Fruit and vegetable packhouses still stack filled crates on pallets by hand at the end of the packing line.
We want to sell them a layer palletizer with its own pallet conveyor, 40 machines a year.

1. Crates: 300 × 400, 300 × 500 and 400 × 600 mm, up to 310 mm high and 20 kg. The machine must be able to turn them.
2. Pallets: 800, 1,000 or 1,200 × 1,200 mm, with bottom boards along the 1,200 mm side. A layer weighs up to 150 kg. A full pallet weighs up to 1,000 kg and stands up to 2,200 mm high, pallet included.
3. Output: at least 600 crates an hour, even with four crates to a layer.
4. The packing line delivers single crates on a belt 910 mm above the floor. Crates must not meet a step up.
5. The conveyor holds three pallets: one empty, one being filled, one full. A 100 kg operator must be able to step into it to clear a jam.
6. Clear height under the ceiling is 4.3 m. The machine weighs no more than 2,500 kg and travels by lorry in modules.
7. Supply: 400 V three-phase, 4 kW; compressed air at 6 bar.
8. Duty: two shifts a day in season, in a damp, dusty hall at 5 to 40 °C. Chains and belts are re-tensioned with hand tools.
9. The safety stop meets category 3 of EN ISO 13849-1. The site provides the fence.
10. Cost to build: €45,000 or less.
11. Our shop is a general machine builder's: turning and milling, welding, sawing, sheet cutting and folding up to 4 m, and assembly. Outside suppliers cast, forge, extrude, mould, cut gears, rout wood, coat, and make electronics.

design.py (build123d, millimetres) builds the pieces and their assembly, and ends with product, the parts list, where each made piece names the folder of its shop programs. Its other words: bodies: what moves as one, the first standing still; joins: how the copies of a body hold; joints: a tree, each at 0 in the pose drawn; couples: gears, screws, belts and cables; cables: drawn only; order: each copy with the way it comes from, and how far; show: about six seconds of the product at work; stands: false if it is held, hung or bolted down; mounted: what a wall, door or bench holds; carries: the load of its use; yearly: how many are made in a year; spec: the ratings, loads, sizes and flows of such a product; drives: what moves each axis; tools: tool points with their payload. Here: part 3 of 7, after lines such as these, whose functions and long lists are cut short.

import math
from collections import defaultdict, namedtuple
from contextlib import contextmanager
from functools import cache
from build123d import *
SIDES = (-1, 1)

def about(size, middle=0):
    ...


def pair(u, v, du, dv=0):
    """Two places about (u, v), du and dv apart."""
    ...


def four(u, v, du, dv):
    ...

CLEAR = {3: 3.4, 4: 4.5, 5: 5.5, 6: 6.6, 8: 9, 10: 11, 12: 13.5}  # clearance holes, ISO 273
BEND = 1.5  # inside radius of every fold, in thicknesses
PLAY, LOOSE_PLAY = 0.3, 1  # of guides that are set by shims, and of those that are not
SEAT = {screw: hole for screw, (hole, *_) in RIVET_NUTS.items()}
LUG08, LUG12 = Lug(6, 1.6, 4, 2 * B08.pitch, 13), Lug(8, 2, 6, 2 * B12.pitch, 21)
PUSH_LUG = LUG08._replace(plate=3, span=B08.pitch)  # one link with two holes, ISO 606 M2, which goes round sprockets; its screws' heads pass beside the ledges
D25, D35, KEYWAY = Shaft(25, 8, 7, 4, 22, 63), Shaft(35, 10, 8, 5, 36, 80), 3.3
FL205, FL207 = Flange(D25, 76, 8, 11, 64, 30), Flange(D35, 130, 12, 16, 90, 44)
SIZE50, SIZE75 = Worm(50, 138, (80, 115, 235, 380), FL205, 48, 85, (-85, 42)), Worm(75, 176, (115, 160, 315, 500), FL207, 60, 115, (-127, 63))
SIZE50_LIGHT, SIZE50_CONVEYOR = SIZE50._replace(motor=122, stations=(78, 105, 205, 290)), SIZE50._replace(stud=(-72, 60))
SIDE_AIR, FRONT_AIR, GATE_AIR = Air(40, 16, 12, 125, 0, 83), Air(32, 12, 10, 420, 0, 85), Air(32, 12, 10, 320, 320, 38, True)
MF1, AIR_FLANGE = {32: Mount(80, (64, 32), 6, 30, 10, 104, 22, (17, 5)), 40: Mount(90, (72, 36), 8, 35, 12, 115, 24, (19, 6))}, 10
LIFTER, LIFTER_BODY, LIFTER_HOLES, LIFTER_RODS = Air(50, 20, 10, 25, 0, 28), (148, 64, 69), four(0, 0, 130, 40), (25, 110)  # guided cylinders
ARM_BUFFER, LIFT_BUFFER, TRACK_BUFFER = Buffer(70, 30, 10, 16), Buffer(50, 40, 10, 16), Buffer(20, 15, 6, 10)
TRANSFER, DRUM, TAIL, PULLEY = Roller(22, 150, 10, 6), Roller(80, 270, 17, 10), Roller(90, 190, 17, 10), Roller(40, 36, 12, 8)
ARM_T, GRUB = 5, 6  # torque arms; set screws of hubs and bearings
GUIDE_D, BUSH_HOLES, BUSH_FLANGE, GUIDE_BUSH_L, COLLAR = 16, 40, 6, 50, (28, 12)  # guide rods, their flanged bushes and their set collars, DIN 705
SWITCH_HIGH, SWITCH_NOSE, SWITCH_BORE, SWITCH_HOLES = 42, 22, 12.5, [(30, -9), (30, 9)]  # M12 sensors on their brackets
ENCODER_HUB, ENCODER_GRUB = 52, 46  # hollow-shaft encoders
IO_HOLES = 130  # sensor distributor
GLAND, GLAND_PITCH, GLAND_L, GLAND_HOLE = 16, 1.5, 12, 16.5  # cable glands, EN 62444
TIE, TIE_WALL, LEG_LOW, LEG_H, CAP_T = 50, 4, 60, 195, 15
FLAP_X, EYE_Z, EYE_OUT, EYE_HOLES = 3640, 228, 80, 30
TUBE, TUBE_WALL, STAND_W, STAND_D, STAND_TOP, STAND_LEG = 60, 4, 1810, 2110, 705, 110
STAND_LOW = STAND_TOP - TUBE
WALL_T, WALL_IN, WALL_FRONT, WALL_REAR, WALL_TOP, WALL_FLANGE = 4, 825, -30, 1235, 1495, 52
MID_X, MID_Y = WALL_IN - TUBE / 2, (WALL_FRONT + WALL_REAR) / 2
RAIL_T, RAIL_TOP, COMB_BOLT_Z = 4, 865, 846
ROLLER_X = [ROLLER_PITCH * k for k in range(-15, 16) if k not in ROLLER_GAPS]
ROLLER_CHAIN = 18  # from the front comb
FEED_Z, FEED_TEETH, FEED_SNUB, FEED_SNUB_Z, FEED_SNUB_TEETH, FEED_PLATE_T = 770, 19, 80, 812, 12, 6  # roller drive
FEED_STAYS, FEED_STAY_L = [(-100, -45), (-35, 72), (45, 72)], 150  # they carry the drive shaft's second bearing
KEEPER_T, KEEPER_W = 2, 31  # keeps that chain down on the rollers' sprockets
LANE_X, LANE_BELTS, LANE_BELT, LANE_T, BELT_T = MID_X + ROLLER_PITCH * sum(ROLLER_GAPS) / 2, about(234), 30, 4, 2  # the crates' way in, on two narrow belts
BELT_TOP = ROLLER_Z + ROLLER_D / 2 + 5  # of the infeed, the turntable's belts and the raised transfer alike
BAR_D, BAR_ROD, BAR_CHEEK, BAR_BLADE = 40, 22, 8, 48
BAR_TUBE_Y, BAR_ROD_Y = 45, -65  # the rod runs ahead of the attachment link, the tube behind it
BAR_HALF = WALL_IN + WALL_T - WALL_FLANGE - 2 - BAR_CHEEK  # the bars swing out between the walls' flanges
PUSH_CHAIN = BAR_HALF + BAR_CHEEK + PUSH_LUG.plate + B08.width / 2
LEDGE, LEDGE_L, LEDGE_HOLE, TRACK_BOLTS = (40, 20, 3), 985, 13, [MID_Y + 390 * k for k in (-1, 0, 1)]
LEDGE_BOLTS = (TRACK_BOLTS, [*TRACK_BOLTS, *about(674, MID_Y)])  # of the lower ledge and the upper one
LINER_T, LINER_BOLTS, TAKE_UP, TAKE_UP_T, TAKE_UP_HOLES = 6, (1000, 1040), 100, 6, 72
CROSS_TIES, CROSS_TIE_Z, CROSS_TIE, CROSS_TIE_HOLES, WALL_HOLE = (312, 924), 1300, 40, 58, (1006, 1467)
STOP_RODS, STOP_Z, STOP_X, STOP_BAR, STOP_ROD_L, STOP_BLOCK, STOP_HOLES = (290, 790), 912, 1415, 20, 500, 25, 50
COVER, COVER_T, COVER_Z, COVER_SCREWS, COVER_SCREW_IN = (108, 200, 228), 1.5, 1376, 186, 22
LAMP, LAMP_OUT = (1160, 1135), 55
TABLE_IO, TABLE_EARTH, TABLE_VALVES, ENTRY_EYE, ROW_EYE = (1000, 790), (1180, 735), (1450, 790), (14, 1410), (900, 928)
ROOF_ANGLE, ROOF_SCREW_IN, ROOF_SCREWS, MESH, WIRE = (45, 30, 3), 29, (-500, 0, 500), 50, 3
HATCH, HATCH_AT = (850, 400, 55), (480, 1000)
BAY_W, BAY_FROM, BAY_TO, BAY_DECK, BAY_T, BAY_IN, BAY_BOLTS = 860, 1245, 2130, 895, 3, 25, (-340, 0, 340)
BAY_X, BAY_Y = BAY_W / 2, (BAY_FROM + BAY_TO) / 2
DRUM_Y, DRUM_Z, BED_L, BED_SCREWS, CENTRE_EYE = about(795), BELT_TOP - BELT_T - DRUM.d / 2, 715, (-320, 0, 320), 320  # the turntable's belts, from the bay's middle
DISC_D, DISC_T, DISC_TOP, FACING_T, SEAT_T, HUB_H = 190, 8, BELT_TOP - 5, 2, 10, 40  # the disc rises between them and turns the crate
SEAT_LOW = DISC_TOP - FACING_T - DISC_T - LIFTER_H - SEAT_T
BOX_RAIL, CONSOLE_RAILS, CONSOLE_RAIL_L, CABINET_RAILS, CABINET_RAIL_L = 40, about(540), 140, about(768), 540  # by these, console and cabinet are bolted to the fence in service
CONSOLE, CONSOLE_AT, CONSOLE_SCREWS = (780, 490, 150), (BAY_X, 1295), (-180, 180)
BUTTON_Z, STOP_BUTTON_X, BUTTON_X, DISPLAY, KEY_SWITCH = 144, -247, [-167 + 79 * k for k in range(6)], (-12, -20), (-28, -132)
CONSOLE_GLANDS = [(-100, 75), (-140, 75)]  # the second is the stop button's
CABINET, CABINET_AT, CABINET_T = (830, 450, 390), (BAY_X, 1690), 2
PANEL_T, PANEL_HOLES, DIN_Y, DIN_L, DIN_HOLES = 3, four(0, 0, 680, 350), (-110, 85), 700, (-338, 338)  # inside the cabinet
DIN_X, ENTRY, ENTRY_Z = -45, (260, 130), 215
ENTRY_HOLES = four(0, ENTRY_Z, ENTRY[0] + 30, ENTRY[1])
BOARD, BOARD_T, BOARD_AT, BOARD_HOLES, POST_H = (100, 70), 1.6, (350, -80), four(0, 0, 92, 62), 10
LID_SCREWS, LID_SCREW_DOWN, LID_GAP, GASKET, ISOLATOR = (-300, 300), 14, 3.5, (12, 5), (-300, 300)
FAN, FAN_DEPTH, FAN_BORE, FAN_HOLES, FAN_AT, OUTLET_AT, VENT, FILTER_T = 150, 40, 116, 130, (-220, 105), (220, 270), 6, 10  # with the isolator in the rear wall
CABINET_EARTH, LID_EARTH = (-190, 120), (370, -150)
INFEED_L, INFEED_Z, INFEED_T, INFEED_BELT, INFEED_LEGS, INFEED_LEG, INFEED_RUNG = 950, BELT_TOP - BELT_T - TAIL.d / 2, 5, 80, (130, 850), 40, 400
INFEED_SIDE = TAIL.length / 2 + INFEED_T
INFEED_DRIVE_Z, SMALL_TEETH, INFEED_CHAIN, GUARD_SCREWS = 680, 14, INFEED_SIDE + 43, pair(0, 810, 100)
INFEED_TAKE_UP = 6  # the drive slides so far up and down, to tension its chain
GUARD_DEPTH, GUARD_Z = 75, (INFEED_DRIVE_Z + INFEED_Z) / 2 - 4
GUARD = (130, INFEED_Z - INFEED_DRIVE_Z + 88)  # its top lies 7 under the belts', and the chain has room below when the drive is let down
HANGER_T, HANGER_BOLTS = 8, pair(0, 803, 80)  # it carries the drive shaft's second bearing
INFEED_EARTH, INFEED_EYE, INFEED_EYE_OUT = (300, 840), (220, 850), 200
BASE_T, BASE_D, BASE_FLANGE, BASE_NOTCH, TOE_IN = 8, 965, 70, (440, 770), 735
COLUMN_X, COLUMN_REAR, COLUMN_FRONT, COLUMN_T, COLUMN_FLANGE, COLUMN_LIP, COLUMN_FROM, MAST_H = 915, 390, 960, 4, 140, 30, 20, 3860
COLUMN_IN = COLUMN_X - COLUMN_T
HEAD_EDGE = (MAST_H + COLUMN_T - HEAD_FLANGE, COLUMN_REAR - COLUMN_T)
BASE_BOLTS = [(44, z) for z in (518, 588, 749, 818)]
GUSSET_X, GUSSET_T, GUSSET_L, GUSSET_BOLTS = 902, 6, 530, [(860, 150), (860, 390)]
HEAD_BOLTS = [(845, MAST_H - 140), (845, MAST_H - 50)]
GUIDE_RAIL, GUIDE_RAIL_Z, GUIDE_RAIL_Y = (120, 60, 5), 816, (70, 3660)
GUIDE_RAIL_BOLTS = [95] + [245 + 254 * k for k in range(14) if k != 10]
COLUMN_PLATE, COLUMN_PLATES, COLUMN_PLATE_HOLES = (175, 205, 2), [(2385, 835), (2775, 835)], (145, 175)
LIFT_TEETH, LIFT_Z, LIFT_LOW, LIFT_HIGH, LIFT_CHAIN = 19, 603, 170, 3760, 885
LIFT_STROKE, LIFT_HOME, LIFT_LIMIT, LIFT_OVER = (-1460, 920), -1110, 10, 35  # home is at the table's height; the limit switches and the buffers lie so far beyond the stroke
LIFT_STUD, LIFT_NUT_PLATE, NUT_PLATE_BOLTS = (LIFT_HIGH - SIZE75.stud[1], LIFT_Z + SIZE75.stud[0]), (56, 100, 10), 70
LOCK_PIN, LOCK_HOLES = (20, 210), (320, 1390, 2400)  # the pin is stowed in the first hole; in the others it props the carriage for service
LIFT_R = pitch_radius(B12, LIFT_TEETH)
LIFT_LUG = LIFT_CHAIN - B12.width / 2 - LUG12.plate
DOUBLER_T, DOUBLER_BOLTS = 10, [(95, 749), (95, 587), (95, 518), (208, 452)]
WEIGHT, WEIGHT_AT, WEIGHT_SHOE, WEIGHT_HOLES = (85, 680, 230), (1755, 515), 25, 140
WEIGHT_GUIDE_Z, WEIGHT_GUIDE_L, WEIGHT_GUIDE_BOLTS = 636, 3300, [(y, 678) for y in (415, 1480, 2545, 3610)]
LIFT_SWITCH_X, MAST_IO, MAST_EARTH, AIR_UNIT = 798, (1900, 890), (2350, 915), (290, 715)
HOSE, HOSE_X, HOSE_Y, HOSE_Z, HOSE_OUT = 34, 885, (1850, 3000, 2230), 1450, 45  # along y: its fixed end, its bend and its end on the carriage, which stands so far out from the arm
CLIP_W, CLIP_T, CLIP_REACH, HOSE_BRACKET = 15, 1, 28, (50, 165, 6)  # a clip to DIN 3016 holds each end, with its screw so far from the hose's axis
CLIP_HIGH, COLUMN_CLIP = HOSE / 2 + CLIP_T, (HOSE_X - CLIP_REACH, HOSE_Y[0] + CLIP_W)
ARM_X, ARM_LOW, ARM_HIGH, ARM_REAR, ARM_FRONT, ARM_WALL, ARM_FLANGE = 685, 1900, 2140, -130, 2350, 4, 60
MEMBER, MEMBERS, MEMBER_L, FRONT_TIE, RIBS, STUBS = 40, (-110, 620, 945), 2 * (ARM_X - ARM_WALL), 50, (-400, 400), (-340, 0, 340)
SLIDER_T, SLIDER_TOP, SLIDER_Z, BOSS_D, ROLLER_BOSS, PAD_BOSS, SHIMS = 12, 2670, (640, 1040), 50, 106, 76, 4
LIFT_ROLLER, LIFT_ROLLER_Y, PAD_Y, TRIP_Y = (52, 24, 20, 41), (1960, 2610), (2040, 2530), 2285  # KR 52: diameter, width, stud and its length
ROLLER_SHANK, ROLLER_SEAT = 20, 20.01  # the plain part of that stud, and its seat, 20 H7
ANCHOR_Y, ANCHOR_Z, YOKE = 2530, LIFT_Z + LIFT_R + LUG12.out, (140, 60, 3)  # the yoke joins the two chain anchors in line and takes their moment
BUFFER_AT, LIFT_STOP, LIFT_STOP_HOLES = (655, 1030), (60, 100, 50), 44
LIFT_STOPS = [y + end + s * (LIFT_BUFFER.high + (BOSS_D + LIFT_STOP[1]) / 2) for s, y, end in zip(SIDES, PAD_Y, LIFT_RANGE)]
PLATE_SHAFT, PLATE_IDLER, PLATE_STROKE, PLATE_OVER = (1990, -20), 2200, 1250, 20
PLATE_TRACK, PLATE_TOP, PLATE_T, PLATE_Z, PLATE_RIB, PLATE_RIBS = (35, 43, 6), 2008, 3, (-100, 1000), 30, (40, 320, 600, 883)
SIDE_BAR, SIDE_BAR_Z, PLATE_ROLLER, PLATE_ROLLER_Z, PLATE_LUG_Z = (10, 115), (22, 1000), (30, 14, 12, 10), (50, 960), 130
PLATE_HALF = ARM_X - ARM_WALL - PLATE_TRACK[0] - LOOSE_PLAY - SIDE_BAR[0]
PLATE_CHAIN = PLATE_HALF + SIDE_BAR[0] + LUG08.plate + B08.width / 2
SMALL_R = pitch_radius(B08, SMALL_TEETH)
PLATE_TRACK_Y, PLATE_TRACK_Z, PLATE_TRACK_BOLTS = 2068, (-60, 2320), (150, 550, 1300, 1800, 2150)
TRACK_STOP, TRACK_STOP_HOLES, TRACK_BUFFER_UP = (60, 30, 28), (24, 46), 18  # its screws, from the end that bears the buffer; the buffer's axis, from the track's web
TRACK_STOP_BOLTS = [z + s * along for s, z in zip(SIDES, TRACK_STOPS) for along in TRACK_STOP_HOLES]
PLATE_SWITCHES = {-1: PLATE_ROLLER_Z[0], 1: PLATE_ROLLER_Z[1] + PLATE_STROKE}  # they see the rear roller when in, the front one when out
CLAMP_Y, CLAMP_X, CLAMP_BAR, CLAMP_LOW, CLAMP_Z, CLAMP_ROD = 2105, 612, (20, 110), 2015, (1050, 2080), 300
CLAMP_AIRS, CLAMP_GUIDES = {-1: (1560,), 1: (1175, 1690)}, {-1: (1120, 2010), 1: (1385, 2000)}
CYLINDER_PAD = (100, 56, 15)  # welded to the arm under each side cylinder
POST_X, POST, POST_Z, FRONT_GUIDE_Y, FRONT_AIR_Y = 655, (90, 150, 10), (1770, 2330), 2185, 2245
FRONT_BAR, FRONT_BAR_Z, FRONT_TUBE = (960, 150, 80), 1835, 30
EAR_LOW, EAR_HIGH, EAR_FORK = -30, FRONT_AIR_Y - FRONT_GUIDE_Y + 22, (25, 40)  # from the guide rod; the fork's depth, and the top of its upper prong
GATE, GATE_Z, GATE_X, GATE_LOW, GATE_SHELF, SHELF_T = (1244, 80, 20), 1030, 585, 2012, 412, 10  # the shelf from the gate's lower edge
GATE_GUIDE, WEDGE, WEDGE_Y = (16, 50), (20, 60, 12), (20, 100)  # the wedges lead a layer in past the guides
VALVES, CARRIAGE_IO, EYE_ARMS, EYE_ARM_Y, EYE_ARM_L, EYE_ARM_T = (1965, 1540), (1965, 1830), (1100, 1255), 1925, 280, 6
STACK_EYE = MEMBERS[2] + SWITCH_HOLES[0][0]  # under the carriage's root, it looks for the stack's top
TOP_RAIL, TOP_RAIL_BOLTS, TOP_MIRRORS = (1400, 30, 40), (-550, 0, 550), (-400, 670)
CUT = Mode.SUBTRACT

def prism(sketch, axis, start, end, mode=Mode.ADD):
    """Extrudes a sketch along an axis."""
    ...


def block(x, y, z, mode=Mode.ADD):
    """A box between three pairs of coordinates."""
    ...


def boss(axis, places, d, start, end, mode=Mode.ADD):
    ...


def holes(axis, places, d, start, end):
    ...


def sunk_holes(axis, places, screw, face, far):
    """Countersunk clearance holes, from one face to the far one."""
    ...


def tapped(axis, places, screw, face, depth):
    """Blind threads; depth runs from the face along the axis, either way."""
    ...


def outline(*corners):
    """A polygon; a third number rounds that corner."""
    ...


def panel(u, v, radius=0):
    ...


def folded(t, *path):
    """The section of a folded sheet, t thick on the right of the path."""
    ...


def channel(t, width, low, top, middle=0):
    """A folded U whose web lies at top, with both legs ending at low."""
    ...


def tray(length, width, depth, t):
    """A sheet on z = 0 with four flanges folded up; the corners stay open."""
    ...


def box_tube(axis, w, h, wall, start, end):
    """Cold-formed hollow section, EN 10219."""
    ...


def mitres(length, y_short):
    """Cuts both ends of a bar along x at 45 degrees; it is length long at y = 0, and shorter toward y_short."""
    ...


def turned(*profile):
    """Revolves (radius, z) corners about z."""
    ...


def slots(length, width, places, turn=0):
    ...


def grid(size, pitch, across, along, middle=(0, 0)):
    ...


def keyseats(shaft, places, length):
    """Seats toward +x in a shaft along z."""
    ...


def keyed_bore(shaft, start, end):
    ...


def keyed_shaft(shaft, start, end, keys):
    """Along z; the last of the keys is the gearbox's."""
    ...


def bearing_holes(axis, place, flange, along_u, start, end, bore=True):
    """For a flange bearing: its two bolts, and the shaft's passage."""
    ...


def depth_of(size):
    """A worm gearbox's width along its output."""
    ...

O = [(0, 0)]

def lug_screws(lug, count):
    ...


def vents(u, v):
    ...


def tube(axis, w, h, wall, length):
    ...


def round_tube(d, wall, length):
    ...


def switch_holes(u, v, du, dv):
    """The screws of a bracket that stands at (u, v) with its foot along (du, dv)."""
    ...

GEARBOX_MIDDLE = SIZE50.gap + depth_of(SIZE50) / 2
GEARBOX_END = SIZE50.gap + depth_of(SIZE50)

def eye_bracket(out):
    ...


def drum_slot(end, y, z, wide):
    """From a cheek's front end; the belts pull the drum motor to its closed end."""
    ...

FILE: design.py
@cache
def make_chain_keeper():
    with BuildPart() as part:
        prism(panel(about(2 * ROLLER_X[-1] + 70), (0, KEEPER_W), 2), "Z", 0, KEEPER_T)
    return part.part


FEED_FACE = TUBE / 2 + FEED_PLATE_T  # y of the motor plate's rear face
FEED_PLANE = WALL_FRONT + WALL_T + 2 * RAIL_T + ROLLER_CHAIN  # y of the rollers' chain
ROLLER_SHAFT = (D25, FEED_PLANE - FEED_FACE - 8, FEED_STAY_L + FEED_PLATE_T + FL205.high + 2, (FEED_PLANE - FEED_FACE + 9, GEARBOX_MIDDLE))
PUSHER_SHAFT = (D25, -WALL_IN - WALL_T - SIZE50.gap - ENCODER_HUB, WALL_IN + WALL_T + GEARBOX_END, (-PUSH_CHAIN - 10, PUSH_CHAIN + 10, WALL_IN + WALL_T + GEARBOX_MIDDLE))


@cache
def make_roller_shaft():
    return keyed_shaft(*ROLLER_SHAFT)


@cache
def make_pusher_shaft():
    return keyed_shaft(*PUSHER_SHAFT)


@cache
def make_take_up_plate():
    with BuildPart() as part:
        prism(panel(about(TAKE_UP), about(TAKE_UP), 5), "Z", 0, TAKE_UP_T)
        prism(slots(16, CLEAR[6], four(0, 0, TAKE_UP_HOLES, TAKE_UP_HOLES)), "Z", 0, TAKE_UP_T, CUT)
        holes("Z", O, CLEAR[12], 0, TAKE_UP_T)
    return part.part


@cache
def make_chain_ledge():
    """A rolled angle along y; its heel lies on the wall, which is x = 0, and the chain runs on z = 0."""
    with BuildPart() as part:
        wide, high, t = LEDGE
        prism(outline((0, 0), (wide, 0), (wide, t), (t, t), (t, high), (0, high)), "Y", *about(LEDGE_L))
        holes("X", [(y - MID_Y, LEDGE_HOLE) for y in LEDGE_BOLTS[1]], CLEAR[6], 0, t)
    return part.part


@cache
def make_wall_liner():
    with BuildPart() as part:
        prism(panel(about(940), (972, 1080), 5), "X", 0, LINER_T)
        holes("X", [(y - TRACK_BOLTS[1], z) for y in TRACK_BOLTS for z in LINER_BOLTS], 6, 0, LINER_T)
    return part.part


@cache
def make_cross_tie():
    return tube("X", CROSS_TIE, CROSS_TIE, 3, 2 * (WALL_IN - CAP_T))


@cache
def make_pusher_tube():
    return round_tube(BAR_D, 2, 2 * BAR_HALF)


@cache
def make_pusher_rod():
    return round_tube(BAR_ROD, 2, 2 * BAR_HALF)


@cache
def make_pusher_link():
    """Props the rod's middle on the tube."""
    with BuildPart() as part:
        prism(outline((BAR_TUBE_Y, -16), (BAR_TUBE_Y, 16), (BAR_ROD_Y, 8), (BAR_ROD_Y, -8)), "X", *about(BAR_CHEEK))
        holes("X", [(BAR_TUBE_Y, 0)], BAR_D, *about(BAR_CHEEK))
        holes("X", [(BAR_ROD_Y, 0)], BAR_ROD, *about(BAR_CHEEK))
    return part.part


@cache
def make_pusher_cheek():
    with BuildPart() as part:
        web = about(BAR_CHEEK)
        prism(outline((BAR_TUBE_Y + 24, -24, 20), (BAR_TUBE_Y + 24, 24, 20), (-20, 24), (BAR_ROD_Y - 15, 14, 12), (BAR_ROD_Y - 15, -14, 12), (-20, -24)), "X", *web)
        holes("X", pair(0, -PUSH_LUG.out, PUSH_LUG.span), PUSH_LUG.screw, *web)
        holes("X", [(BAR_TUBE_Y, 0), (BAR_ROD_Y, 0)], 14, *web)  # vents for the zinc bath
    return part.part


@cache
def make_pusher_blade():
    with BuildPart() as part:
        prism(panel(about(2 * BAR_HALF - 60), (-BAR_BLADE, -BAR_D / 2), 4), "Y", *about(4))
    return part.part


@cache
def make_row_stop():
    with BuildPart() as part:
        block(about(STOP_BAR), about(920), about(STOP_BAR))
        sunk_holes("X", [(y - 600, 0) for y in STOP_RODS], 6, -STOP_BAR / 2, STOP_BAR / 2)
    return part.part


def tapped_rod(length, screw, ends=SIDES):
    with BuildPart() as part:
        boss("Z", O, GUIDE_D, *about(length))
        chamfer(part.edges().filter_by(GeomType.CIRCLE), 0.5)
        for s in ends:
            tapped("Z", O, screw, s * length / 2, -s * 20)
    return part.part


@cache
def make_stop_rod():
    return tapped_rod(STOP_ROD_L, 6)


@cache
def make_stop_link():
    with BuildPart() as part:
        span = STOP_RODS[1] - STOP_RODS[0]
        prism(slots(span + 30, 30, O), "Z", 0, 6)
        holes("Z", pair(0, 0, span), CLEAR[6], 0, 6)
    return part.part


@cache
def make_stop_block():
    with BuildPart() as part:
        block(about(STOP_HOLES + 20), about(40), (0, STOP_BLOCK))
        holes("Z", O, GUIDE_D + 0.3, 0, STOP_BLOCK)
        holes("Z", pair(0, 0, STOP_HOLES), CLEAR[6], 0, STOP_BLOCK)
        holes("Y", [(0, STOP_BLOCK / 2)], 8, 0, 20)
    return part.part


@cache
def make_encoder_cover():
    """Its base is z = 0; the longer flange, at -y, laps the wall's front."""
    depth, length, high = COVER
    with BuildPart() as part:
        tray(high, length, depth, COVER_T)
        lap = (-length / 2, COVER_T - length / 2)
        block(about(high - 2 * (BEND + 1) * COVER_T - 1), lap, (depth, depth + 40))
        holes("Y", pair(0, depth + WALL_T + COVER_SCREW_IN, COVER_SCREWS), CLEAR[6], *lap)
    return part.part


@cache
def make_lamp_bracket():
    with BuildPart() as part:
        prism(folded(4, (44, 0), (0, 0), (0, LAMP_OUT + 24)), "Y", *about(50))
        holes("Z", pair(30, 0, 0, 30), CLEAR[5], 0, 4)
        holes("X", [(0, LAMP_OUT)], SWITCH_BORE, 0, 4)
    return part.part


def roof_angle(length, screws):
    """Mitred; its outer face is y = 0."""
    wide, high, t = ROOF_ANGLE
    with BuildPart() as part:
        prism(outline((0, 0), (wide, 0), (wide, t), (t, t), (t, high), (0, high)), "X", *about(length))
        mitres(length, 1)
        if screws:
            holes("Z", [(x, ROOF_SCREW_IN) for x in screws], CLEAR[6], 0, t)
    return part.part


@cache
def make_roof_front():
    return roof_angle(2 * (WALL_IN + WALL_T), ())


@cache
def make_roof_side():
    return roof_angle(WALL_REAR - WALL_FRONT, ROOF_SCREWS)


@cache
def make_roof_hatch():
    length, width, high = HATCH
    with BuildPart() as part:
        tray(length, width, high, 2)
        prism(grid(38, MESH, 16, 7), "Z", 0, 2, CUT)
        prism(grid(26, MESH, 16, 1, (0, high / 2 + 5)), "Y", *about(width), CUT)
    return part.part


@cache
def make_bay_side():
    """Its web's outer face is x = 0; the foot points outward, and the deck lies on the top."""
    with BuildPart() as part:
        foot, top = (STAND_TOP, STAND_TOP + BAY_T), BAY_DECK - BAY_T
        prism(folded(BAY_T, (-50, foot[1]), (0, foot[1]), (0, top), (42, top)), "Y", *about(BAY_TO - BAY_FROM))
        holes("Z", [(-BAY_IN - 5, y) for y in BAY_BOLTS], CLEAR[8], *foot)
        holes("Z", [(x - BAY_IN, y - BAY_Y) for x, y in switch_holes(*ENTRY_EYE, -1, 0)], CLEAR[5], *foot)
        holes("X", pair(BAY_Y - TABLE_VALVES[0], TABLE_VALVES[1], IO_HOLES), SEAT[5], 0, BAY_T)
    return part.part


@cache
def make_bay_deck():
    """About the turntable's axis."""
    with BuildPart() as part:
        sheet, length = (-BAY_T, 0), BAY_TO - BAY_FROM
        block((BAY_IN - LANE_X, BAY_W - BAY_IN - LANE_X), about(length), sheet)
        for s, y in zip(SIDES, DRUM_Y):
            prism(panel(about(DRUM.length), (y - s * 35, s * length), 3), "Z", *sheet, CUT)
        holes("Z", O, DISC_D + 8, *sheet)
        holes("Z", [(x, y) for x in LANE_BELTS for y in BED_SCREWS], CLEAR[5], *sheet)
        holes("Z", [(0, CENTRE_EYE)], SWITCH_BORE, *sheet)
    return part.part


@cache
def make_bay_cheek():
    with BuildPart() as part:
        web, length = about(LANE_T), about(BAY_TO - BAY_FROM)
        block(web, length, (DRUM_Z - 30, BAY_DECK - BAY_T))
        drum_slot(length[0], DRUM_Y[0], DRUM_Z, web)
        prism(slots(27, CLEAR[DRUM.screw], [(DRUM_Y[1], DRUM_Z)]), "X", *web, CUT)  # to tension the belts
    return part.part


BED_H = BELT_TOP - BELT_T - BAY_DECK


@cache
def make_belt_bed():
    with BuildPart() as part:
        block(about(LANE_BELT), about(BED_L), (0, BED_H))
        sunk_holes("Z", [(0, y) for y in BED_SCREWS], 5, BED_H, 0)
    return part.part


@cache
def make_turntable_disc():
    with BuildPart() as part:
        boss("Z", O, DISC_D, 0, DISC_T)
        sunk_holes("Z", LIFTER_HOLES, LIFTER.thread, DISC_T, 0)
    return part.part


@cache
def make_disc_facing():
    """It grips the crate."""
    with BuildPart() as part:
        boss("Z", O, DISC_D, 0, FACING_T)
        holes("Z", LIFTER_HOLES, 24, 0, FACING_T)
    return part.part


@cache
def make_turntable_seat():
    with BuildPart() as part:
        prism(panel(about(LIFTER_BODY[0] + 12), about(LIFTER_BODY[1] + 8), 12), "Z", 0, SEAT_T)
        holes("Z", LIFTER_HOLES, CLEAR[LIFTER.thread], 0, SEAT_T)
    return part.part


HUB_D = 60


@cache
def make_turntable_hub():
    with BuildPart() as part:
        r, bore = HUB_D / 2, D25.d / 2
        turned((bore + 0.5, 0), (r - 1, 0), (r, 1), (r, HUB_H - 1), (r - 1, HUB_H), (bore + 0.5, HUB_H), (bore, HUB_H - 0.5), (bore, 0.5))
        keyed_bore(D25, 0, HUB_H)
        holes("Y", [(0, 14)], GRUB, 0, HUB_D)
    return part.part


TURN_SHAFT = (D25, STAND_LOW - SEAT_LOW, GEARBOX_END, (STAND_LOW - SEAT_LOW + HUB_H / 2, GEARBOX_MIDDLE))  # downward from the bridge's underside


@cache
def make_turntable_shaft():
    return keyed_shaft(*TURN_SHAFT)


@cache
def make_console():
    """Its face is z = 0, and x runs as the operator sees it."""
    length, high, deep = CONSOLE
    with BuildPart() as part:
        tray(length, high, deep, 2)
        face = (0, 2)
        holes("Z", [(x, -BUTTON_Z) for x in (STOP_BUTTON_X, *BUTTON_X)] + [(KEY_SWITCH[0], -KEY_SWITCH[1])], 22.3, *face)  # IEC 60947-5-1
        prism(panel(about(125, DISPLAY[0]), about(61, -DISPLAY[1]), 1), "Z", *face, CUT)
        holes("Z", pair(DISPLAY[0], -DISPLAY[1], 140), CLEAR[5], *face)
        holes("X", [(y, deep - 18) for y in CONSOLE_SCREWS], CLEAR[5], *about(length))
        holes("X", CONSOLE_GLANDS, GLAND_HOLE, 0, length / 2)
    return part.part


@cache
def make_console_back():
    with BuildPart() as part:
        tray(CONSOLE[0] - 4, CONSOLE[1] - 5, 30, 2)
        holes("X", [(y, 18) for y in CONSOLE_SCREWS], SEAT[5], *about(CONSOLE[0]))
    return part.part


@cache
def make_cabinet_body():
    length, width, high = CABINET
    with BuildPart() as part:
        prism(channel(CABINET_T, width, high, 0), "X", *about(length))
        holes("Y", [(x, high - LID_SCREW_DOWN) for x in LID_SCREWS], SEAT[5], *about(width))
        holes("Z", PANEL_HOLES, CLEAR[5], 0, CABINET_T)
        rear = (width / 2 - CABINET_T, width / 2)
        holes("Y", [ISOLATOR], 22.3, *rear)
        for middle in (FAN_AT, OUTLET_AT):
            prism(vents(*middle), "Y", *rear, CUT)
            holes("Y", four(*middle, FAN_HOLES, FAN_HOLES), CLEAR[5], *rear)
    return part.part


def box_rail(length):
    with BuildPart() as part:
        box_tube("Y", BOX_RAIL, BOX_RAIL, 3, *about(length))
        holes("X", pair(0, 0, length - 40), CLEAR[10], *about(BOX_RAIL))
    return part.part


@cache
def make_console_rail():
    return box_rail(CONSOLE_RAIL_L)


@cache
def make_cabinet_rail():
    return box_rail(CABINET_RAIL_L)


def cabinet_end(entry):
    """Welded on the body's end; x = 0 is its inner face."""
    _, width, high = CABINET
    with BuildPart() as part:
        r = (BEND + 1) * CABINET_T
        prism(outline((-width / 2, 0, r), (width / 2, 0, r), (width / 2, high), (-width / 2, high)), "X", 0, CABINET_T)
        if entry:
            prism(panel(about(ENTRY[0]), about(ENTRY[1], ENTRY_Z), 5), "X", 0, CABINET_T, CUT)
            holes("X", ENTRY_HOLES, CLEAR[5], 0, CABINET_T)
            holes("X", [CABINET_EARTH], CLEAR[6], 0, CABINET_T)
    return part.part


@cache
def make_cabinet_entry_end():
    return cabinet_end(True)


@cache
def make_cabinet_end():
    return cabinet_end(False)


@cache
def make_cabinet_lid():
    length, width, _ = CABINET
    with BuildPart() as part:
        tray(length + 4 * CABINET_T + 1, width + 2 * CABINET_T, 30, CABINET_T)
        holes("Y", [(x, LID_SCREW_DOWN + LID_GAP + CABINET_T) for x in LID_SCREWS], CLEAR[5], *about(width + 2 * CABINET_T))
        holes("Z", [(LID_EARTH[0], -LID_EARTH[1])], CLEAR[6], 0, CABINET_T)
    return part.part


@cache
def make_mounting_panel():
    with BuildPart() as part:
        prism(panel(about(CABINET[0] - 30), about(CABINET[1] - 40), 5), "Z", 0, PANEL_T)
        holes("Z", PANEL_HOLES, CLEAR[5], 0, PANEL_T)
        holes("Z", [(DIN_X + x, y) for x in DIN_HOLES for y in DIN_Y], CLEAR[5], 0, PANEL_T)
        holes("Z", [(BOARD_AT[0] + y, BOARD_AT[1] + x) for x, y in BOARD_HOLES], 3, 0, PANEL_T)
    return part.part


@cache
def make_interface_board():
    with BuildPart() as part:
        block(about(BOARD[0]), about(BOARD[1]), (0, BOARD_T))
        holes("Z", BOARD_HOLES, 3.2, 0, BOARD_T)
    return part.part


# ================================================================ infeed
def infeed_drive_slots(start, end):
    """The drive shaft's bearings slide in these."""
    for wide, centres in ((CLEAR[FL205.bolt], pair(0, INFEED_DRIVE_Z, FL205.span)), (D25.d + 10, [(0, INFEED_DRIVE_Z)])):
        prism(slots(wide + 2 * INFEED_TAKE_UP, wide, centres, 90), "X", start, end, CUT)


def infeed_side(driven):
    with BuildPart() as part:
        top, low, web = INFEED_Z + 33, INFEED_Z - 70, about(INFEED_T)
        foot = [(-70, INFEED_DRIVE_Z - 50, 10), (70, INFEED_DRIVE_Z - 50, 10), (100, low, 20)] if driven else [(-70, low, 10)]
        prism(outline((-70, top, 10), *foot, (INFEED_L + 40, low, 10), (INFEED_L + 40, top, 10)), "X", *web)
        bearing_holes("X", (0, INFEED_Z), FL205, True, *web, bore=False)
        prism(slots(80, 30, [(0, INFEED_Z + 25)], 90), "X", *web, CUT)
        prism(slots(36, CLEAR[10], [(INFEED_L, INFEED_Z)]), "X", *web, CUT)
        holes("X", pair(*INFEED_EYE, EYE_HOLES), CLEAR[6], *web)
        if driven:
            infeed_drive_slots(*web)
            prism(slots(CLEAR[10] + 2 * INFEED_TAKE_UP, CLEAR[10], [(SIZE50.stud[1], INFEED_DRIVE_Z - SIZE50.stud[0])], 90), "X", *web, CUT)
            holes("X", GUARD_SCREWS, 5, *web)
        else:
            holes("X", [INFEED_EARTH], CLEAR[6], *web)
            holes("X", HANGER_BOLTS, CLEAR[8], *web)
    return part.part


@cache
def make_infeed_drive_side():
    return infeed_side(True)


@cache
def make_infeed_side():
    return infeed_side(False)


@cache
def make_bearing_hanger():
    with BuildPart() as part:
        prism(panel(about(120), (INFEED_DRIVE_Z - 40, HANGER_BOLTS[0][1] + 14), 10), "X", 0, HANGER_T)
        infeed_drive_slots(0, HANGER_T)
        holes("X", HANGER_BOLTS, CLEAR[8], 0, HANGER_T)
    return part.part


@cache
def make_infeed_eye_bracket():
    return eye_bracket(INFEED_EYE_OUT)


@cache
def make_infeed_bed():
    with BuildPart() as part:
        prism(channel(3, TAIL.length, -30, 0), "Y", 55, INFEED_L - 60)
    return part.part


INFEED_LEG_TOP = INFEED_Z - 10


@cache
def make_infeed_leg():
    return tube("Z", INFEED_LEG, INFEED_LEG, 3, INFEED_LEG_TOP - STAND_LEG)


@cache
def make_infeed_rung():
    return tube("X", 30, 30, 2, 2 * INFEED_SIDE)


@cache
def make_infeed_tie():
    return tube("Y", 30, 30, 2, INFEED_LEGS[1] - INFEED_LEGS[0] - INFEED_LEG)


DRUM_ENDS, DRUM_KEY = (-INFEED_CHAIN - 24, INFEED_SIDE + FL205.high + 2), -INFEED_CHAIN - 8


@cache
def make_infeed_drum():
    with BuildPart() as part:
        r, R, half, (a, b) = D25.d / 2, TAIL.d / 2, TAIL.length / 2 - 6, DRUM_ENDS
        turned((0, a), (r - 1, a), (r, a + 1), (r, -half), (R - 1, -half), (R, 1 - half), (R, half - 1), (R - 1, half), (r, half), (r, b - 1), (r - 1, b), (0, b))
        keyseats(D25, [DRUM_KEY], D25.key_l)
    return part.part


INFEED_SHAFT = (D25, TAIL.length / 2 - INFEED_CHAIN - 24, TAIL.length + INFEED_T + HANGER_T + FL205.high + 2, (TAIL.length / 2 - INFEED_CHAIN - 8, GEARBOX_MIDDLE))


@cache
def make_infeed_shaft():
    return keyed_shaft(*INFEED_SHAFT)

@cache
def make_infeed_guard():
    with BuildPart() as part:
        tray(*GUARD, GUARD_DEPTH, COVER_T)
        holes("Z", [(y, z - GUARD_Z) for y, z in GUARD_SCREWS], CLEAR[5], 0, COVER_T)
    return part.part


@cache
def make_guard_spacer():
    return round_tube(10, 2, GUARD_DEPTH - COVER_T)


# ================================================================ mast
@cache
def make_base_plate():
    with BuildPart() as part:
        half, (notch, notch_z) = COLUMN_X + BASE_T, BASE_NOTCH
        prism(channel(BASE_T, 2 * half, BASE_FLANGE, 0), "Z", 0, BASE_D)
        prism(panel(about(2 * notch), (notch_z, BASE_D + 100), 50), "Y", 0, BASE_T, CUT)
        prism(panel(about(2 * TOE_IN), (-100, COLUMN_REAR + COLUMN_T), 40), "Y", 0, BASE_T, CUT)
        holes("X", BASE_BOLTS, CLEAR[12], -half, half)
        holes("Y", [(s * x, z) for s in SIDES for x, z in ((840, 925), (730, 920), (840, 40), (780, 40))] + [(0, 425), (0, 547)], 18, 0, BASE_T)  # M16 anchors and levelling screws
    return part.part


def gusset(side):
    with BuildPart() as part:
        x = side * GUSSET_X
        prism(folded(GUSSET_T, *[(x, 20), (x, COLUMN_REAR), (x - side * 68, COLUMN_REAR)][::-side]), "Y", BASE_T, GUSSET_L)
        prism(outline((60, 20), (GUSSET_L, 20), (GUSSET_L, COLUMN_REAR - 45)), "X", x, x - side * GUSSET_T, CUT)
        holes("Z", [(side * u, v) for u, v in GUSSET_BOLTS], CLEAR[12], COLUMN_REAR - GUSSET_T, COLUMN_REAR)
    return part.part


@cache
def make_left_gusset():
    return gusset(-1)


@cache
def make_right_gusset():
    return gusset(1)


LIFT_SWITCHES = [TRIP_Y + end + s * (BOSS_D / 2 + LIFT_LIMIT) for s, end in zip(SIDES, LIFT_STROKE)] + [TRIP_Y + LIFT_HOME]


def column(side):
    x, lip, web = side * COLUMN_X, side * (COLUMN_X - COLUMN_FLANGE), (side * COLUMN_IN, side * COLUMN_X)
    front, rear = (COLUMN_FRONT - COLUMN_T, COLUMN_FRONT), (COLUMN_REAR, COLUMN_REAR + COLUMN_T)
    path = [(lip, COLUMN_REAR + COLUMN_LIP), (lip, COLUMN_REAR), (x, COLUMN_REAR), (x, COLUMN_FRONT), (lip, COLUMN_FRONT), (lip, COLUMN_FRONT - COLUMN_LIP)]
    with BuildPart() as part:
        prism(folded(COLUMN_T, *path[::-side]), "Y", COLUMN_FROM, MAST_H - BEND * COLUMN_T)
        holes("X", BASE_BOLTS, CLEAR[12], *web)
        holes("X", [(y, GUIDE_RAIL_Z) for y in GUIDE_RAIL_BOLTS] + DOUBLER_BOLTS + [(LIFT_HIGH - side * SIZE75.stud[1], LIFT_Z + SIZE75.stud[0])], CLEAR[10], *web)
        holes("X", WEIGHT_GUIDE_BOLTS, CLEAR[8], *web)
        prism(slots(50, 17.5, [(LIFT_LOW, LIFT_Z)]), "X", *web, CUT)
        prism(slots(240, 44, [(LIFT_HIGH + 98, LIFT_Z)]), "X", *web, CUT)
        bearing_holes("X", (LIFT_HIGH, LIFT_Z), FL207, False, *web, bore=False)
        holes("Z", [(side * u, v) for u, v in GUSSET_BOLTS], CLEAR[12], *rear)
        holes("Z", [(side * u, v) for u, v in HEAD_BOLTS], CLEAR[10], COLUMN_REAR, COLUMN_FRONT)
        if side > 0:
            holes("Z", [p for y in LIFT_SWITCHES for p in switch_holes(LIFT_SWITCH_X, y, 1, 0)], SEAT[5], *front)
            holes("Z", [COLUMN_CLIP], SEAT[6], *front)
            holes("X", pair(*MAST_IO, IO_HOLES) + pair(*AIR_UNIT, 0, IO_HOLES), SEAT[5], *web)
            holes("X", [MAST_EARTH], CLEAR[6], *web)
            holes("X", pair(*LIFT_STUD, 0, NUT_PLATE_BOLTS), CLEAR[10], *web)
            holes("X", [(y, GUIDE_RAIL_Z) for y in LOCK_HOLES], LOCK_PIN[0] + 2, *web)
        else:
            holes("X", [p for middle in COLUMN_PLATES for p in four(*middle, *COLUMN_PLATE_HOLES)], SEAT[5], *web)
    return part.part


@cache
def make_column_plate():
    with BuildPart() as part:
        length, wide, t = COLUMN_PLATE
        prism(panel(about(length), about(wide), 4), "Z", 0, t)
        holes("Z", four(0, 0, *COLUMN_PLATE_HOLES), CLEAR[5], 0, t)
    return part.part


@cache
def make_left_column():
    return column(-1)


@cache
def make_right_column():
    return column(1)


@cache
def make_mast_head():
    with BuildPart() as part:
        top, low, high = MAST_H + COLUMN_T, HEAD_EDGE[1], COLUMN_FRONT + COLUMN_T
        prism(folded(COLUMN_T, (HEAD_EDGE[0], high), (top, high), (top, low), HEAD_EDGE), "X", -COLUMN_X, COLUMN_X)
        holes("Z", [(s * u, v) for s in SIDES for u, v in HEAD_BOLTS], CLEAR[10], low, high)
    return part.part


@cache
def make_guide_rail():
    """The face at +x lies on the column."""
    with BuildPart() as part:
        box_tube("Y", *GUIDE_RAIL, *GUIDE_RAIL_Y)
        holes("X", [(y, 0) for y in GUIDE_RAIL_BOLTS], SEAT[10], 0, GUIDE_RAIL[0] / 2)
        holes("X", [p for y in LIFT_STOPS for p in pair(y, 0, LIFT_STOP_HOLES)], SEAT[10], 0, -GUIDE_RAIL[0] / 2)
        holes("X", [(y, 0) for y in LOCK_HOLES], LOCK_PIN[0] + 0.5, *about(GUIDE_RAIL[0]))
    return part.part


@cache
def make_lift_stop():
    """Overtravel stop on a guide rail; the carriage's pad bosses meet the buffer in its end at +x"""
    with BuildPart() as part:
        high, length, wide = LIFT_STOP
        block(about(length), about(wide), (0, high))
        holes("Z", pair(0, 0, LIFT_STOP_HOLES), CLEAR[10], 0, high)
        tapped("X", [(0, high / 2)], LIFT_BUFFER.screw, length / 2, -LIFT_BUFFER.stud - 1)
    return part.part


@cache
def make_lift_nut_plate():
    """Bolted inside the right column, behind the torque stud"""
    with BuildPart() as part:
        length, wide, t = LIFT_NUT_PLATE
        prism(panel(about(length), about(wide), 8), "Z", 0, t)
        holes("Z", O + pair(0, 0, 0, NUT_PLATE_BOLTS), 10, 0, t)
    return part.part


@cache
def make_idler_doubler():
    with BuildPart() as part:
        prism(panel((72, 240), (430, 775), 8), "X", *about(DOUBLER_T))
        holes("X", DOUBLER_BOLTS, 10, *about(DOUBLER_T))
        prism(slots(50, 17.5, [(LIFT_LOW, LIFT_Z)]), "X", *about(DOUBLER_T), CUT)
    return part.part


@cache
def make_weight_guide():
    """Its upright lies on x = 0; y is measured from its middle."""
    with BuildPart() as part:
        prism(folded(4, (0, 70), (0, 0), (-110, 0)), "Y", *about(WEIGHT_GUIDE_L))
        holes("X", [(y - WEIGHT_GUIDE_MIDDLE, z - WEIGHT_GUIDE_Z) for y, z in WEIGHT_GUIDE_BOLTS], CLEAR[8], -4, 0)
    return part.part


@cache
def make_counterweight():
    """The face at +x takes the chain."""
    with BuildPart() as part:
        block(*[about(size) for size in WEIGHT])
        tapped("X", pair(0, LIFT_Z - LIFT_R - LUG12.out - WEIGHT_AT[1], LUG12.span), LUG12.screw, WEIGHT[0] / 2, -16)
        for s in SIDES:
            tapped("Y", pair(0, 0, 0, WEIGHT_HOLES), 8, s * WEIGHT[1] / 2, -s * 20)
    return part.part


@cache
def make_weight_shoe():
    """Slides in the pocket between the column's web, flange and lip and the guide; drawn in the right column's (x, z)."""
    with BuildPart() as part:
        a, b = COLUMN_X - COLUMN_FLANGE + COLUMN_T + LOOSE_PLAY, COLUMN_IN - LOOSE_PLAY
        low, run = COLUMN_REAR + COLUMN_T + PLAY, LIFT_Z - LIFT_R
        high = WEIGHT_GUIDE_Z - 2 * LOOSE_PLAY + PLAY
        notch = [(b, run - 16), (LIFT_LUG, run - 16, 7), (LIFT_LUG, run + 16, 7), (b, run + 16)]
        corners = [(a, low, 8), (b, low, 8), *notch, (b, high, 8), (a, high, 8)]
        prism(outline(*[(x - WEIGHT_X, z - WEIGHT_AT[1], *r) for x, z, *r in corners]), "Z", *about(WEIGHT_SHOE))
        holes("Z", pair(0, 0, 0, WEIGHT_HOLES), CLEAR[8], *about(WEIGHT_SHOE))
    return part.part


WEIGHT_X = LIFT_LUG - WEIGHT[0] / 2
WEIGHT_GUIDE_MIDDLE = (WEIGHT_GUIDE_BOLTS[0][0] + WEIGHT_GUIDE_BOLTS[-1][0]) / 2
HEAD_SHAFT = (D35, -COLUMN_X - SIZE75.gap - ENCODER_HUB, COLUMN_X + SIZE75.gap + depth_of(SIZE75), (14 - LIFT_CHAIN, LIFT_CHAIN - 14, COLUMN_X + SIZE75.gap + depth_of(SIZE75) / 2))


@cache
def make_head_shaft():
    return keyed_shaft(*HEAD_SHAFT)


# ================================================================ carriage
def arm(side):
    x, tip, web = side * ARM_X, side * (ARM_X - ARM_FLANGE), (side * (ARM_X - ARM_WALL), side * ARM_X)
    with BuildPart() as part:
        prism(folded(ARM_WALL, *[(tip, ARM_LOW), (x, ARM_LOW), (x, ARM_HIGH), (tip, ARM_HIGH)][::-side]), "Z", ARM_REAR, ARM_FRONT)
        prism(slots(2 * (PLATE_SHAFT[1] - ARM_REAR) + 30, 30, [(PLATE_SHAFT[0], ARM_REAR)], 90), "X", *web, CUT)
        bearing_holes("X", PLATE_SHAFT, FL205, True, *web, bore=False)
        prism(slots(36, CLEAR[12], [(PLATE_SHAFT[0], PLATE_IDLER)], 90), "X", *web, CUT)
        holes("X", [(PLATE_TRACK_Y, z) for z in PLATE_TRACK_BOLTS], CLEAR[6], *web)
        holes("X", [(PLATE_TRACK_Y, z) for z in TRACK_STOP_BOLTS], CLEAR[8], *web)
        holes("X", [(CLAMP_Y, z) for z in CLAMP_GUIDES[side]], 19, *web)
        holes("X", [(CLAMP_Y, z) for z in CLAMP_AIRS[side]], 24, *web)  # passes the piston rod's lock nut
        holes("X", [(PLATE_TRACK_Y, PLATE_SWITCHES[side])], SWITCH_BORE, *web)
        holes("X", [p for z in CLAMP_GUIDES[side] for p in pair(CLAMP_Y, z, 0, BUSH_HOLES)], SEAT[5], *web)
        holes("Y", [(side * BUFFER_AT[0], BUFFER_AT[1])], CLEAR[10], ARM_LOW, ARM_LOW + ARM_WALL)
        holes("X", [(PLATE_SHAFT[0] + SIZE50.stud[1], PLATE_SHAFT[1] + SIZE50.stud[0])], CLEAR[10], *web)
        if side > 0:
            holes("X", pair(*VALVES, 0, IO_HOLES) + pair(*CARRIAGE_IO, 0, IO_HOLES) + [p for z in EYE_ARMS for p in switch_holes(EYE_ARM_Y, z, 1, 0)], SEAT[5], *web)
    return part.part


@cache
def make_left_arm():
    return arm(-1)


@cache
def make_right_arm():
    return arm(1)


@cache
def make_cross_member():
    return tube("X", MEMBER, MEMBER, 3, MEMBER_L)


@cache
def make_root_member():
    with BuildPart() as part:
        box_tube("X", MEMBER, MEMBER, 3, *about(MEMBER_L))
        holes("Y", [(x, z - MEMBERS[2]) for x, z in switch_holes(0, STACK_EYE, 0, -1)], SEAT[5], -MEMBER / 2, 0)
    return part.part


@cache
def make_carriage_yoke():
    return tube("X", *YOKE, 2 * ARM_X)


@cache
def make_front_tie():
    with BuildPart() as part:
        box_tube("X", FRONT_TIE, FRONT_TIE, 4, *about(MEMBER_L))
        holes("Z", [(x, 0) for x in TOP_RAIL_BOLTS], SEAT[8], 0, FRONT_TIE / 2)
    return part.part


@cache
def make_root_rib():
    return tube("Z", 30, 30, 2, MEMBERS[2] - MEMBERS[1] - MEMBER)


STUB_L = 110


@cache
def make_root_stub():
    return tube("Z", 30, 30, 2, STUB_L)


@cache
def make_slider_plate():
    with BuildPart() as part:
        prism(panel((ARM_LOW + 12, SLIDER_TOP), SLIDER_Z, 15), "X", *about(SLIDER_T))
    return part.part


def slider_boss(length, screw, depth, seat=False):
    with BuildPart() as part:
        r = BOSS_D / 2
        turned((0, 0), (r, 0), (r, length - 1), (r - 1, length), (0, length))
        tapped("Z", O, screw, length, -depth)
        if seat:
            holes("Z", O, ROLLER_SEAT, length - ROLLER_SHANK - 1, length)
    return part.part


@cache
def make_roller_boss():
    return slider_boss(ROLLER_BOSS, LIFT_ROLLER[2], LIFT_ROLLER[3] + 3, seat=True)


@cache
def make_pad_boss():
    return slider_boss(PAD_BOSS, 8, 24)


PAD_T = COLUMN_IN - GUIDE_RAIL[0] - PLAY - ARM_X - SLIDER_T - PAD_BOSS - SHIMS


@cache
def make_side_pad():
    with BuildPart() as part:
        r = BOSS_D / 2 - 3
        turned((CLEAR[8] / 2, 0), (r, 0), (r, PAD_T - 2), (r - 2, PAD_T), (12.5, PAD_T), (12.5, PAD_T - 9), (CLEAR[8] / 2, PAD_T - 9))
    return part.part


ANCHOR = (LIFT_LUG - ARM_X - SLIDER_T, YOKE[0], 20)


@cache
def make_chain_anchor():
    with BuildPart() as part:
        block((0, ANCHOR[0]), about(ANCHOR[1]), about(ANCHOR[2]))
        tapped("X", [(y, 0) for y in lug_screws(LUG12, 2)], LUG12.screw, ANCHOR[0], -16)
    return part.part


def cylinder_seat(air, middle, t):
    """For the spigot and the four screws of a cylinder's flange."""
    mount = MF1[air.bore]
    holes("Z", [middle], mount.spigot + 0.5, 0, t)
    holes("Z", four(*middle, *mount.holes), mount.screw, 0, t)


@cache
def make_gate_shelf():
    """About the gate cylinder's rod; +x runs to the slider plate, +y away from the stack."""
    with BuildPart() as part:
        prism(panel((-50, ARM_X - GATE_X), (-25, 65), 6), "Z", 0, SHELF_T)
        cylinder_seat(GATE_AIR, (0, 0), SHELF_T)
    return part.part


@cache
def make_cylinder_pad():
    with BuildPart() as part:
        length, wide, t = CYLINDER_PAD
        prism(panel(about(length), about(wide), 6), "Z", 0, t)
        cylinder_seat(SIDE_AIR, (0, 0), t)
    return part.part


@cache
def make_clamp_post():
    with BuildPart() as part:
        wide, high, t = POST
        prism(outline((-20, 0), (20, 0), (wide / 2, 20, 8), (wide / 2, high, 8), (-wide / 2, high, 8), (-wide / 2, 20, 8)), "Z", 0, t)
        holes("Z", [(0, FRONT_GUIDE_Y - ARM_HIGH)], CLEAR[8], 0, t)
        cylinder_seat(FRONT_AIR, (0, FRONT_AIR_Y - ARM_HIGH), t)
    return part.part


@cache
def make_hose_bracket():
    """Its edge x = 0 is welded to the arm's web; the clip's screw lies on y = 0."""
    with BuildPart() as part:
        wide, high, t = HOSE_BRACKET
        prism(outline((0, CLIP_W - high), (wide, CLIP_W - high, 6), (wide, CLIP_W, 6), (0, CLIP_W, 6)), "Z", 0, t)
        holes("Z", [(HOSE_OUT - CLIP_REACH, 0)], CLEAR[6], 0, t)
    return part.part


@cache
def make_plate_track():
    """A cold-drawn track channel along y whose web lies on x = 0, open toward +x."""
    with BuildPart() as part:
        depth, high, t = PLATE_TRACK
        block((0, depth), PLATE_TRACK_Z, about(high))
        block((t, depth), PLATE_TRACK_Z, about(high - 2 * t), CUT)
        for row, d in ((PLATE_TRACK_BOLTS, 6), (TRACK_STOP_BOLTS, CLEAR[8]), (PLATE_SWITCHES.values(), SWITCH_BORE)):
            holes("X", [(y, 0) for y in row], d, 0, t)
    return part.part


@cache
def make_track_stop():
    """Closes an end of the plate's track; its buffer stands on x = 0"""
    with BuildPart() as part:
        length, wide, deep = TRACK_STOP
        block((0, length), about(wide), (0, deep))
        tapped("Z", [(x, 0) for x in TRACK_STOP_HOLES], 8, 0, 18)
        tapped("X", [(0, TRACK_BUFFER_UP)], TRACK_BUFFER.screw, 0, TRACK_BUFFER.stud + 2)
    return part.part


PLATE_SHAFT_BAR = (D25, -ARM_X - SIZE50.gap - ENCODER_HUB, ARM_X + GEARBOX_END, (-PLATE_CHAIN - 8, PLATE_CHAIN + 8, ARM_X + GEARBOX_MIDDLE))


@cache
def make_plate_shaft():
    return keyed_shaft(*PLATE_SHAFT_BAR)


@cache
def make_layer_plate():
    with BuildPart() as part:
        prism(panel(about(2 * PLATE_HALF), PLATE_Z, 5), "Y", -PLATE_T, 0)
    return part.part


@cache
def make_plate_rib():
    return tube("X", PLATE_RIB, PLATE_RIB, 2, 2 * PLATE_HALF)


@cache
def make_plate_side():
    with BuildPart() as part:
        low, web = PLATE_TOP - PLATE_T - PLATE_RIB, about(SIDE_BAR[0])
        prism(panel((low, low + SIDE_BAR[1]), SIDE_BAR_Z, 6), "X", *web)
        holes("X", [(PLATE_TRACK_Y, z) for z in PLATE_ROLLER_Z], PLATE_ROLLER[2], *web)
        holes("X", [(PLATE_SHAFT[0] + SMALL_R + LUG08.out, PLATE_LUG_Z + z) for z in lug_screws(LUG08, 2)], LUG08.screw, *web)
    return part.part


def side_clamp(side):
    """Its face is x = 0."""
    with BuildPart() as part:
        back = side * CLAMP_BAR[0]
        block((0, back), (CLAMP_LOW, CLAMP_LOW + CLAMP_BAR[1]), CLAMP_Z)
        holes("X", [(CLAMP_Y, z) for z in CLAMP_AIRS[side]], SIDE_AIR.thread, 0, back)
        sunk_holes("X", [(CLAMP_Y, z) for z in CLAMP_GUIDES[side]], 8, 0, back)
    return part.part


@cache
def make_left_clamp():
    return side_clamp(-1)


@cache
def make_right_clamp():
    return side_clamp(1)


@cache
def make_clamp_rod():
    return tapped_rod(CLAMP_ROD, 8, (-1,))


FRONT_GUIDE_L = POST_Z[1] - POST_Z[0] - POST[2]
FRONT_EAR_Z = POST_Z[0] + FRONT_AIR.reach - POST[2]


@cache
def make_front_guide():
    return tapped_rod(FRONT_GUIDE_L, 8)


@cache
def make_front_clamp():
    """Its face is z = 0."""
    with BuildPart() as part:
        length, high, deep = FRONT_BAR
        prism(channel(3, high, deep, 0), "X", *about(length))
    return part.part


@cache
def make_front_clamp_tube():
    return round_tube(FRONT_TUBE, 3, 2 * POST_X - POST[0])


@cache
def make_front_clamp_ear():
    """The tube's end lies in its fork, toward -x, and is welded along both prongs on both faces."""
    with BuildPart() as part:
        (inner, outer), t = about(POST[0]), POST[2]
        tips = inner - EAR_FORK[0]
        prism(outline((tips, EAR_LOW, 6), (outer, EAR_LOW, 6), (outer, EAR_HIGH, 6), (inner, EAR_HIGH, 6), (tips, EAR_FORK[1], 6)), "Z", 0, t)
        block((tips, inner), about(FRONT_TUBE + PLAY), (0, t), CUT)
        holes("Z", O, 19, 0, t)
        holes("Z", pair(0, 0, BUSH_HOLES) + pair(0, 0, 0, BUSH_HOLES), 5, 0, t)
        holes("Z", [(0, FRONT_AIR_Y - FRONT_GUIDE_Y)], FRONT_AIR.thread, 0, t)
    return part.part


@cache
def make_gate_bar():
    with BuildPart() as part:
        block(about(GATE[0]), (0, GATE[1]), about(GATE[2]))
        tapped("Y", pair(0, 0, 2 * GATE_X), GATE_AIR.thread, GATE[1], -24)
    return part.part


GATE_GUIDE_L = GATE_SHELF - 3


@cache
def make_gate_guide():
    """The gate's end slides on its face z = 0, which takes the layer's thrust off the piston rod."""
    with BuildPart() as part:
        block((0, GATE_GUIDE[0]), about(GATE_GUIDE_L), (-GATE_GUIDE[1], 0))
    return part.part


@cache
def make_entry_wedge():
    with BuildPart() as part:
        flare, run, t = WEDGE
        prism(outline((0, 0), (flare, -run), (flare + 3, -run), (flare + 3, 0)), "Y", *about(t))
    return part.part


@cache
def make_eye_arm():
    with BuildPart() as part:
        prism(folded(EYE_ARM_T, (50, 0), (0, 0), (0, EYE_ARM_L)), "Y", *about(50))
        holes("Z", SWITCH_HOLES, CLEAR[5], 0, EYE_ARM_T)
        holes("X", [(0, EYE_ARM_L - 25)], SWITCH_BORE, 0, EYE_ARM_T)
    return part.part


@cache
def make_top_rail():
    with BuildPart() as part:
        length, wide, high = TOP_RAIL
        box_tube("X", wide, high, 4, *about(length))
        holes("Z", [(x, 0) for x in TOP_RAIL_BOLTS], CLEAR[8], *about(high))
        holes("Z", [(x, 0) for x in TOP_MIRRORS], SEAT[10], 0, high / 2)
    return part.part


# ================================================================ where everything goes, and in which order
places, bodies = defaultdict(list), defaultdict(list, frame=[])
joins, joints, couples, drives, cables, anchored = [], [], [], [], [], []
benches = [[]]  # the steps of the product, and of the groups that are being built aside
marks = {}  # the sites where cables end

Gearmotor = namedtuple("Gearmotor", "size watts ratio torque grams")  # four-pole brake motors, 1400 rpm; torque at the output in N m
GEARMOTORS = {
    "Conveyor": Gearmotor(SIZE50_CONVEYOR, 550, 40, 92, 13000),
    "Feed": Gearmotor(SIZE50_LIGHT, 180, 15, 15, 10500),
    "Turner": Gearmotor(SIZE50_LIGHT, 180, 80, 52, 10500),
    "Pusher": Gearmotor(SIZE50_LIGHT, 370, 15, 31, 12000),
    "Plate": Gearmotor(SIZE50, 750, 15, 63, 15000),
    "Lift": Gearmotor(SIZE75, 1100, 40, 216, 27000),  # 3730 N on the chains; carriage and layer, less the counterweights, ask 2880
}
MOTOR_RPM, AIR_PRESSURE = 1400, 0.6
DRUM_TORQUE, DRUM_SPEED = 6, 500  # the drum motors: N m, and mm a second
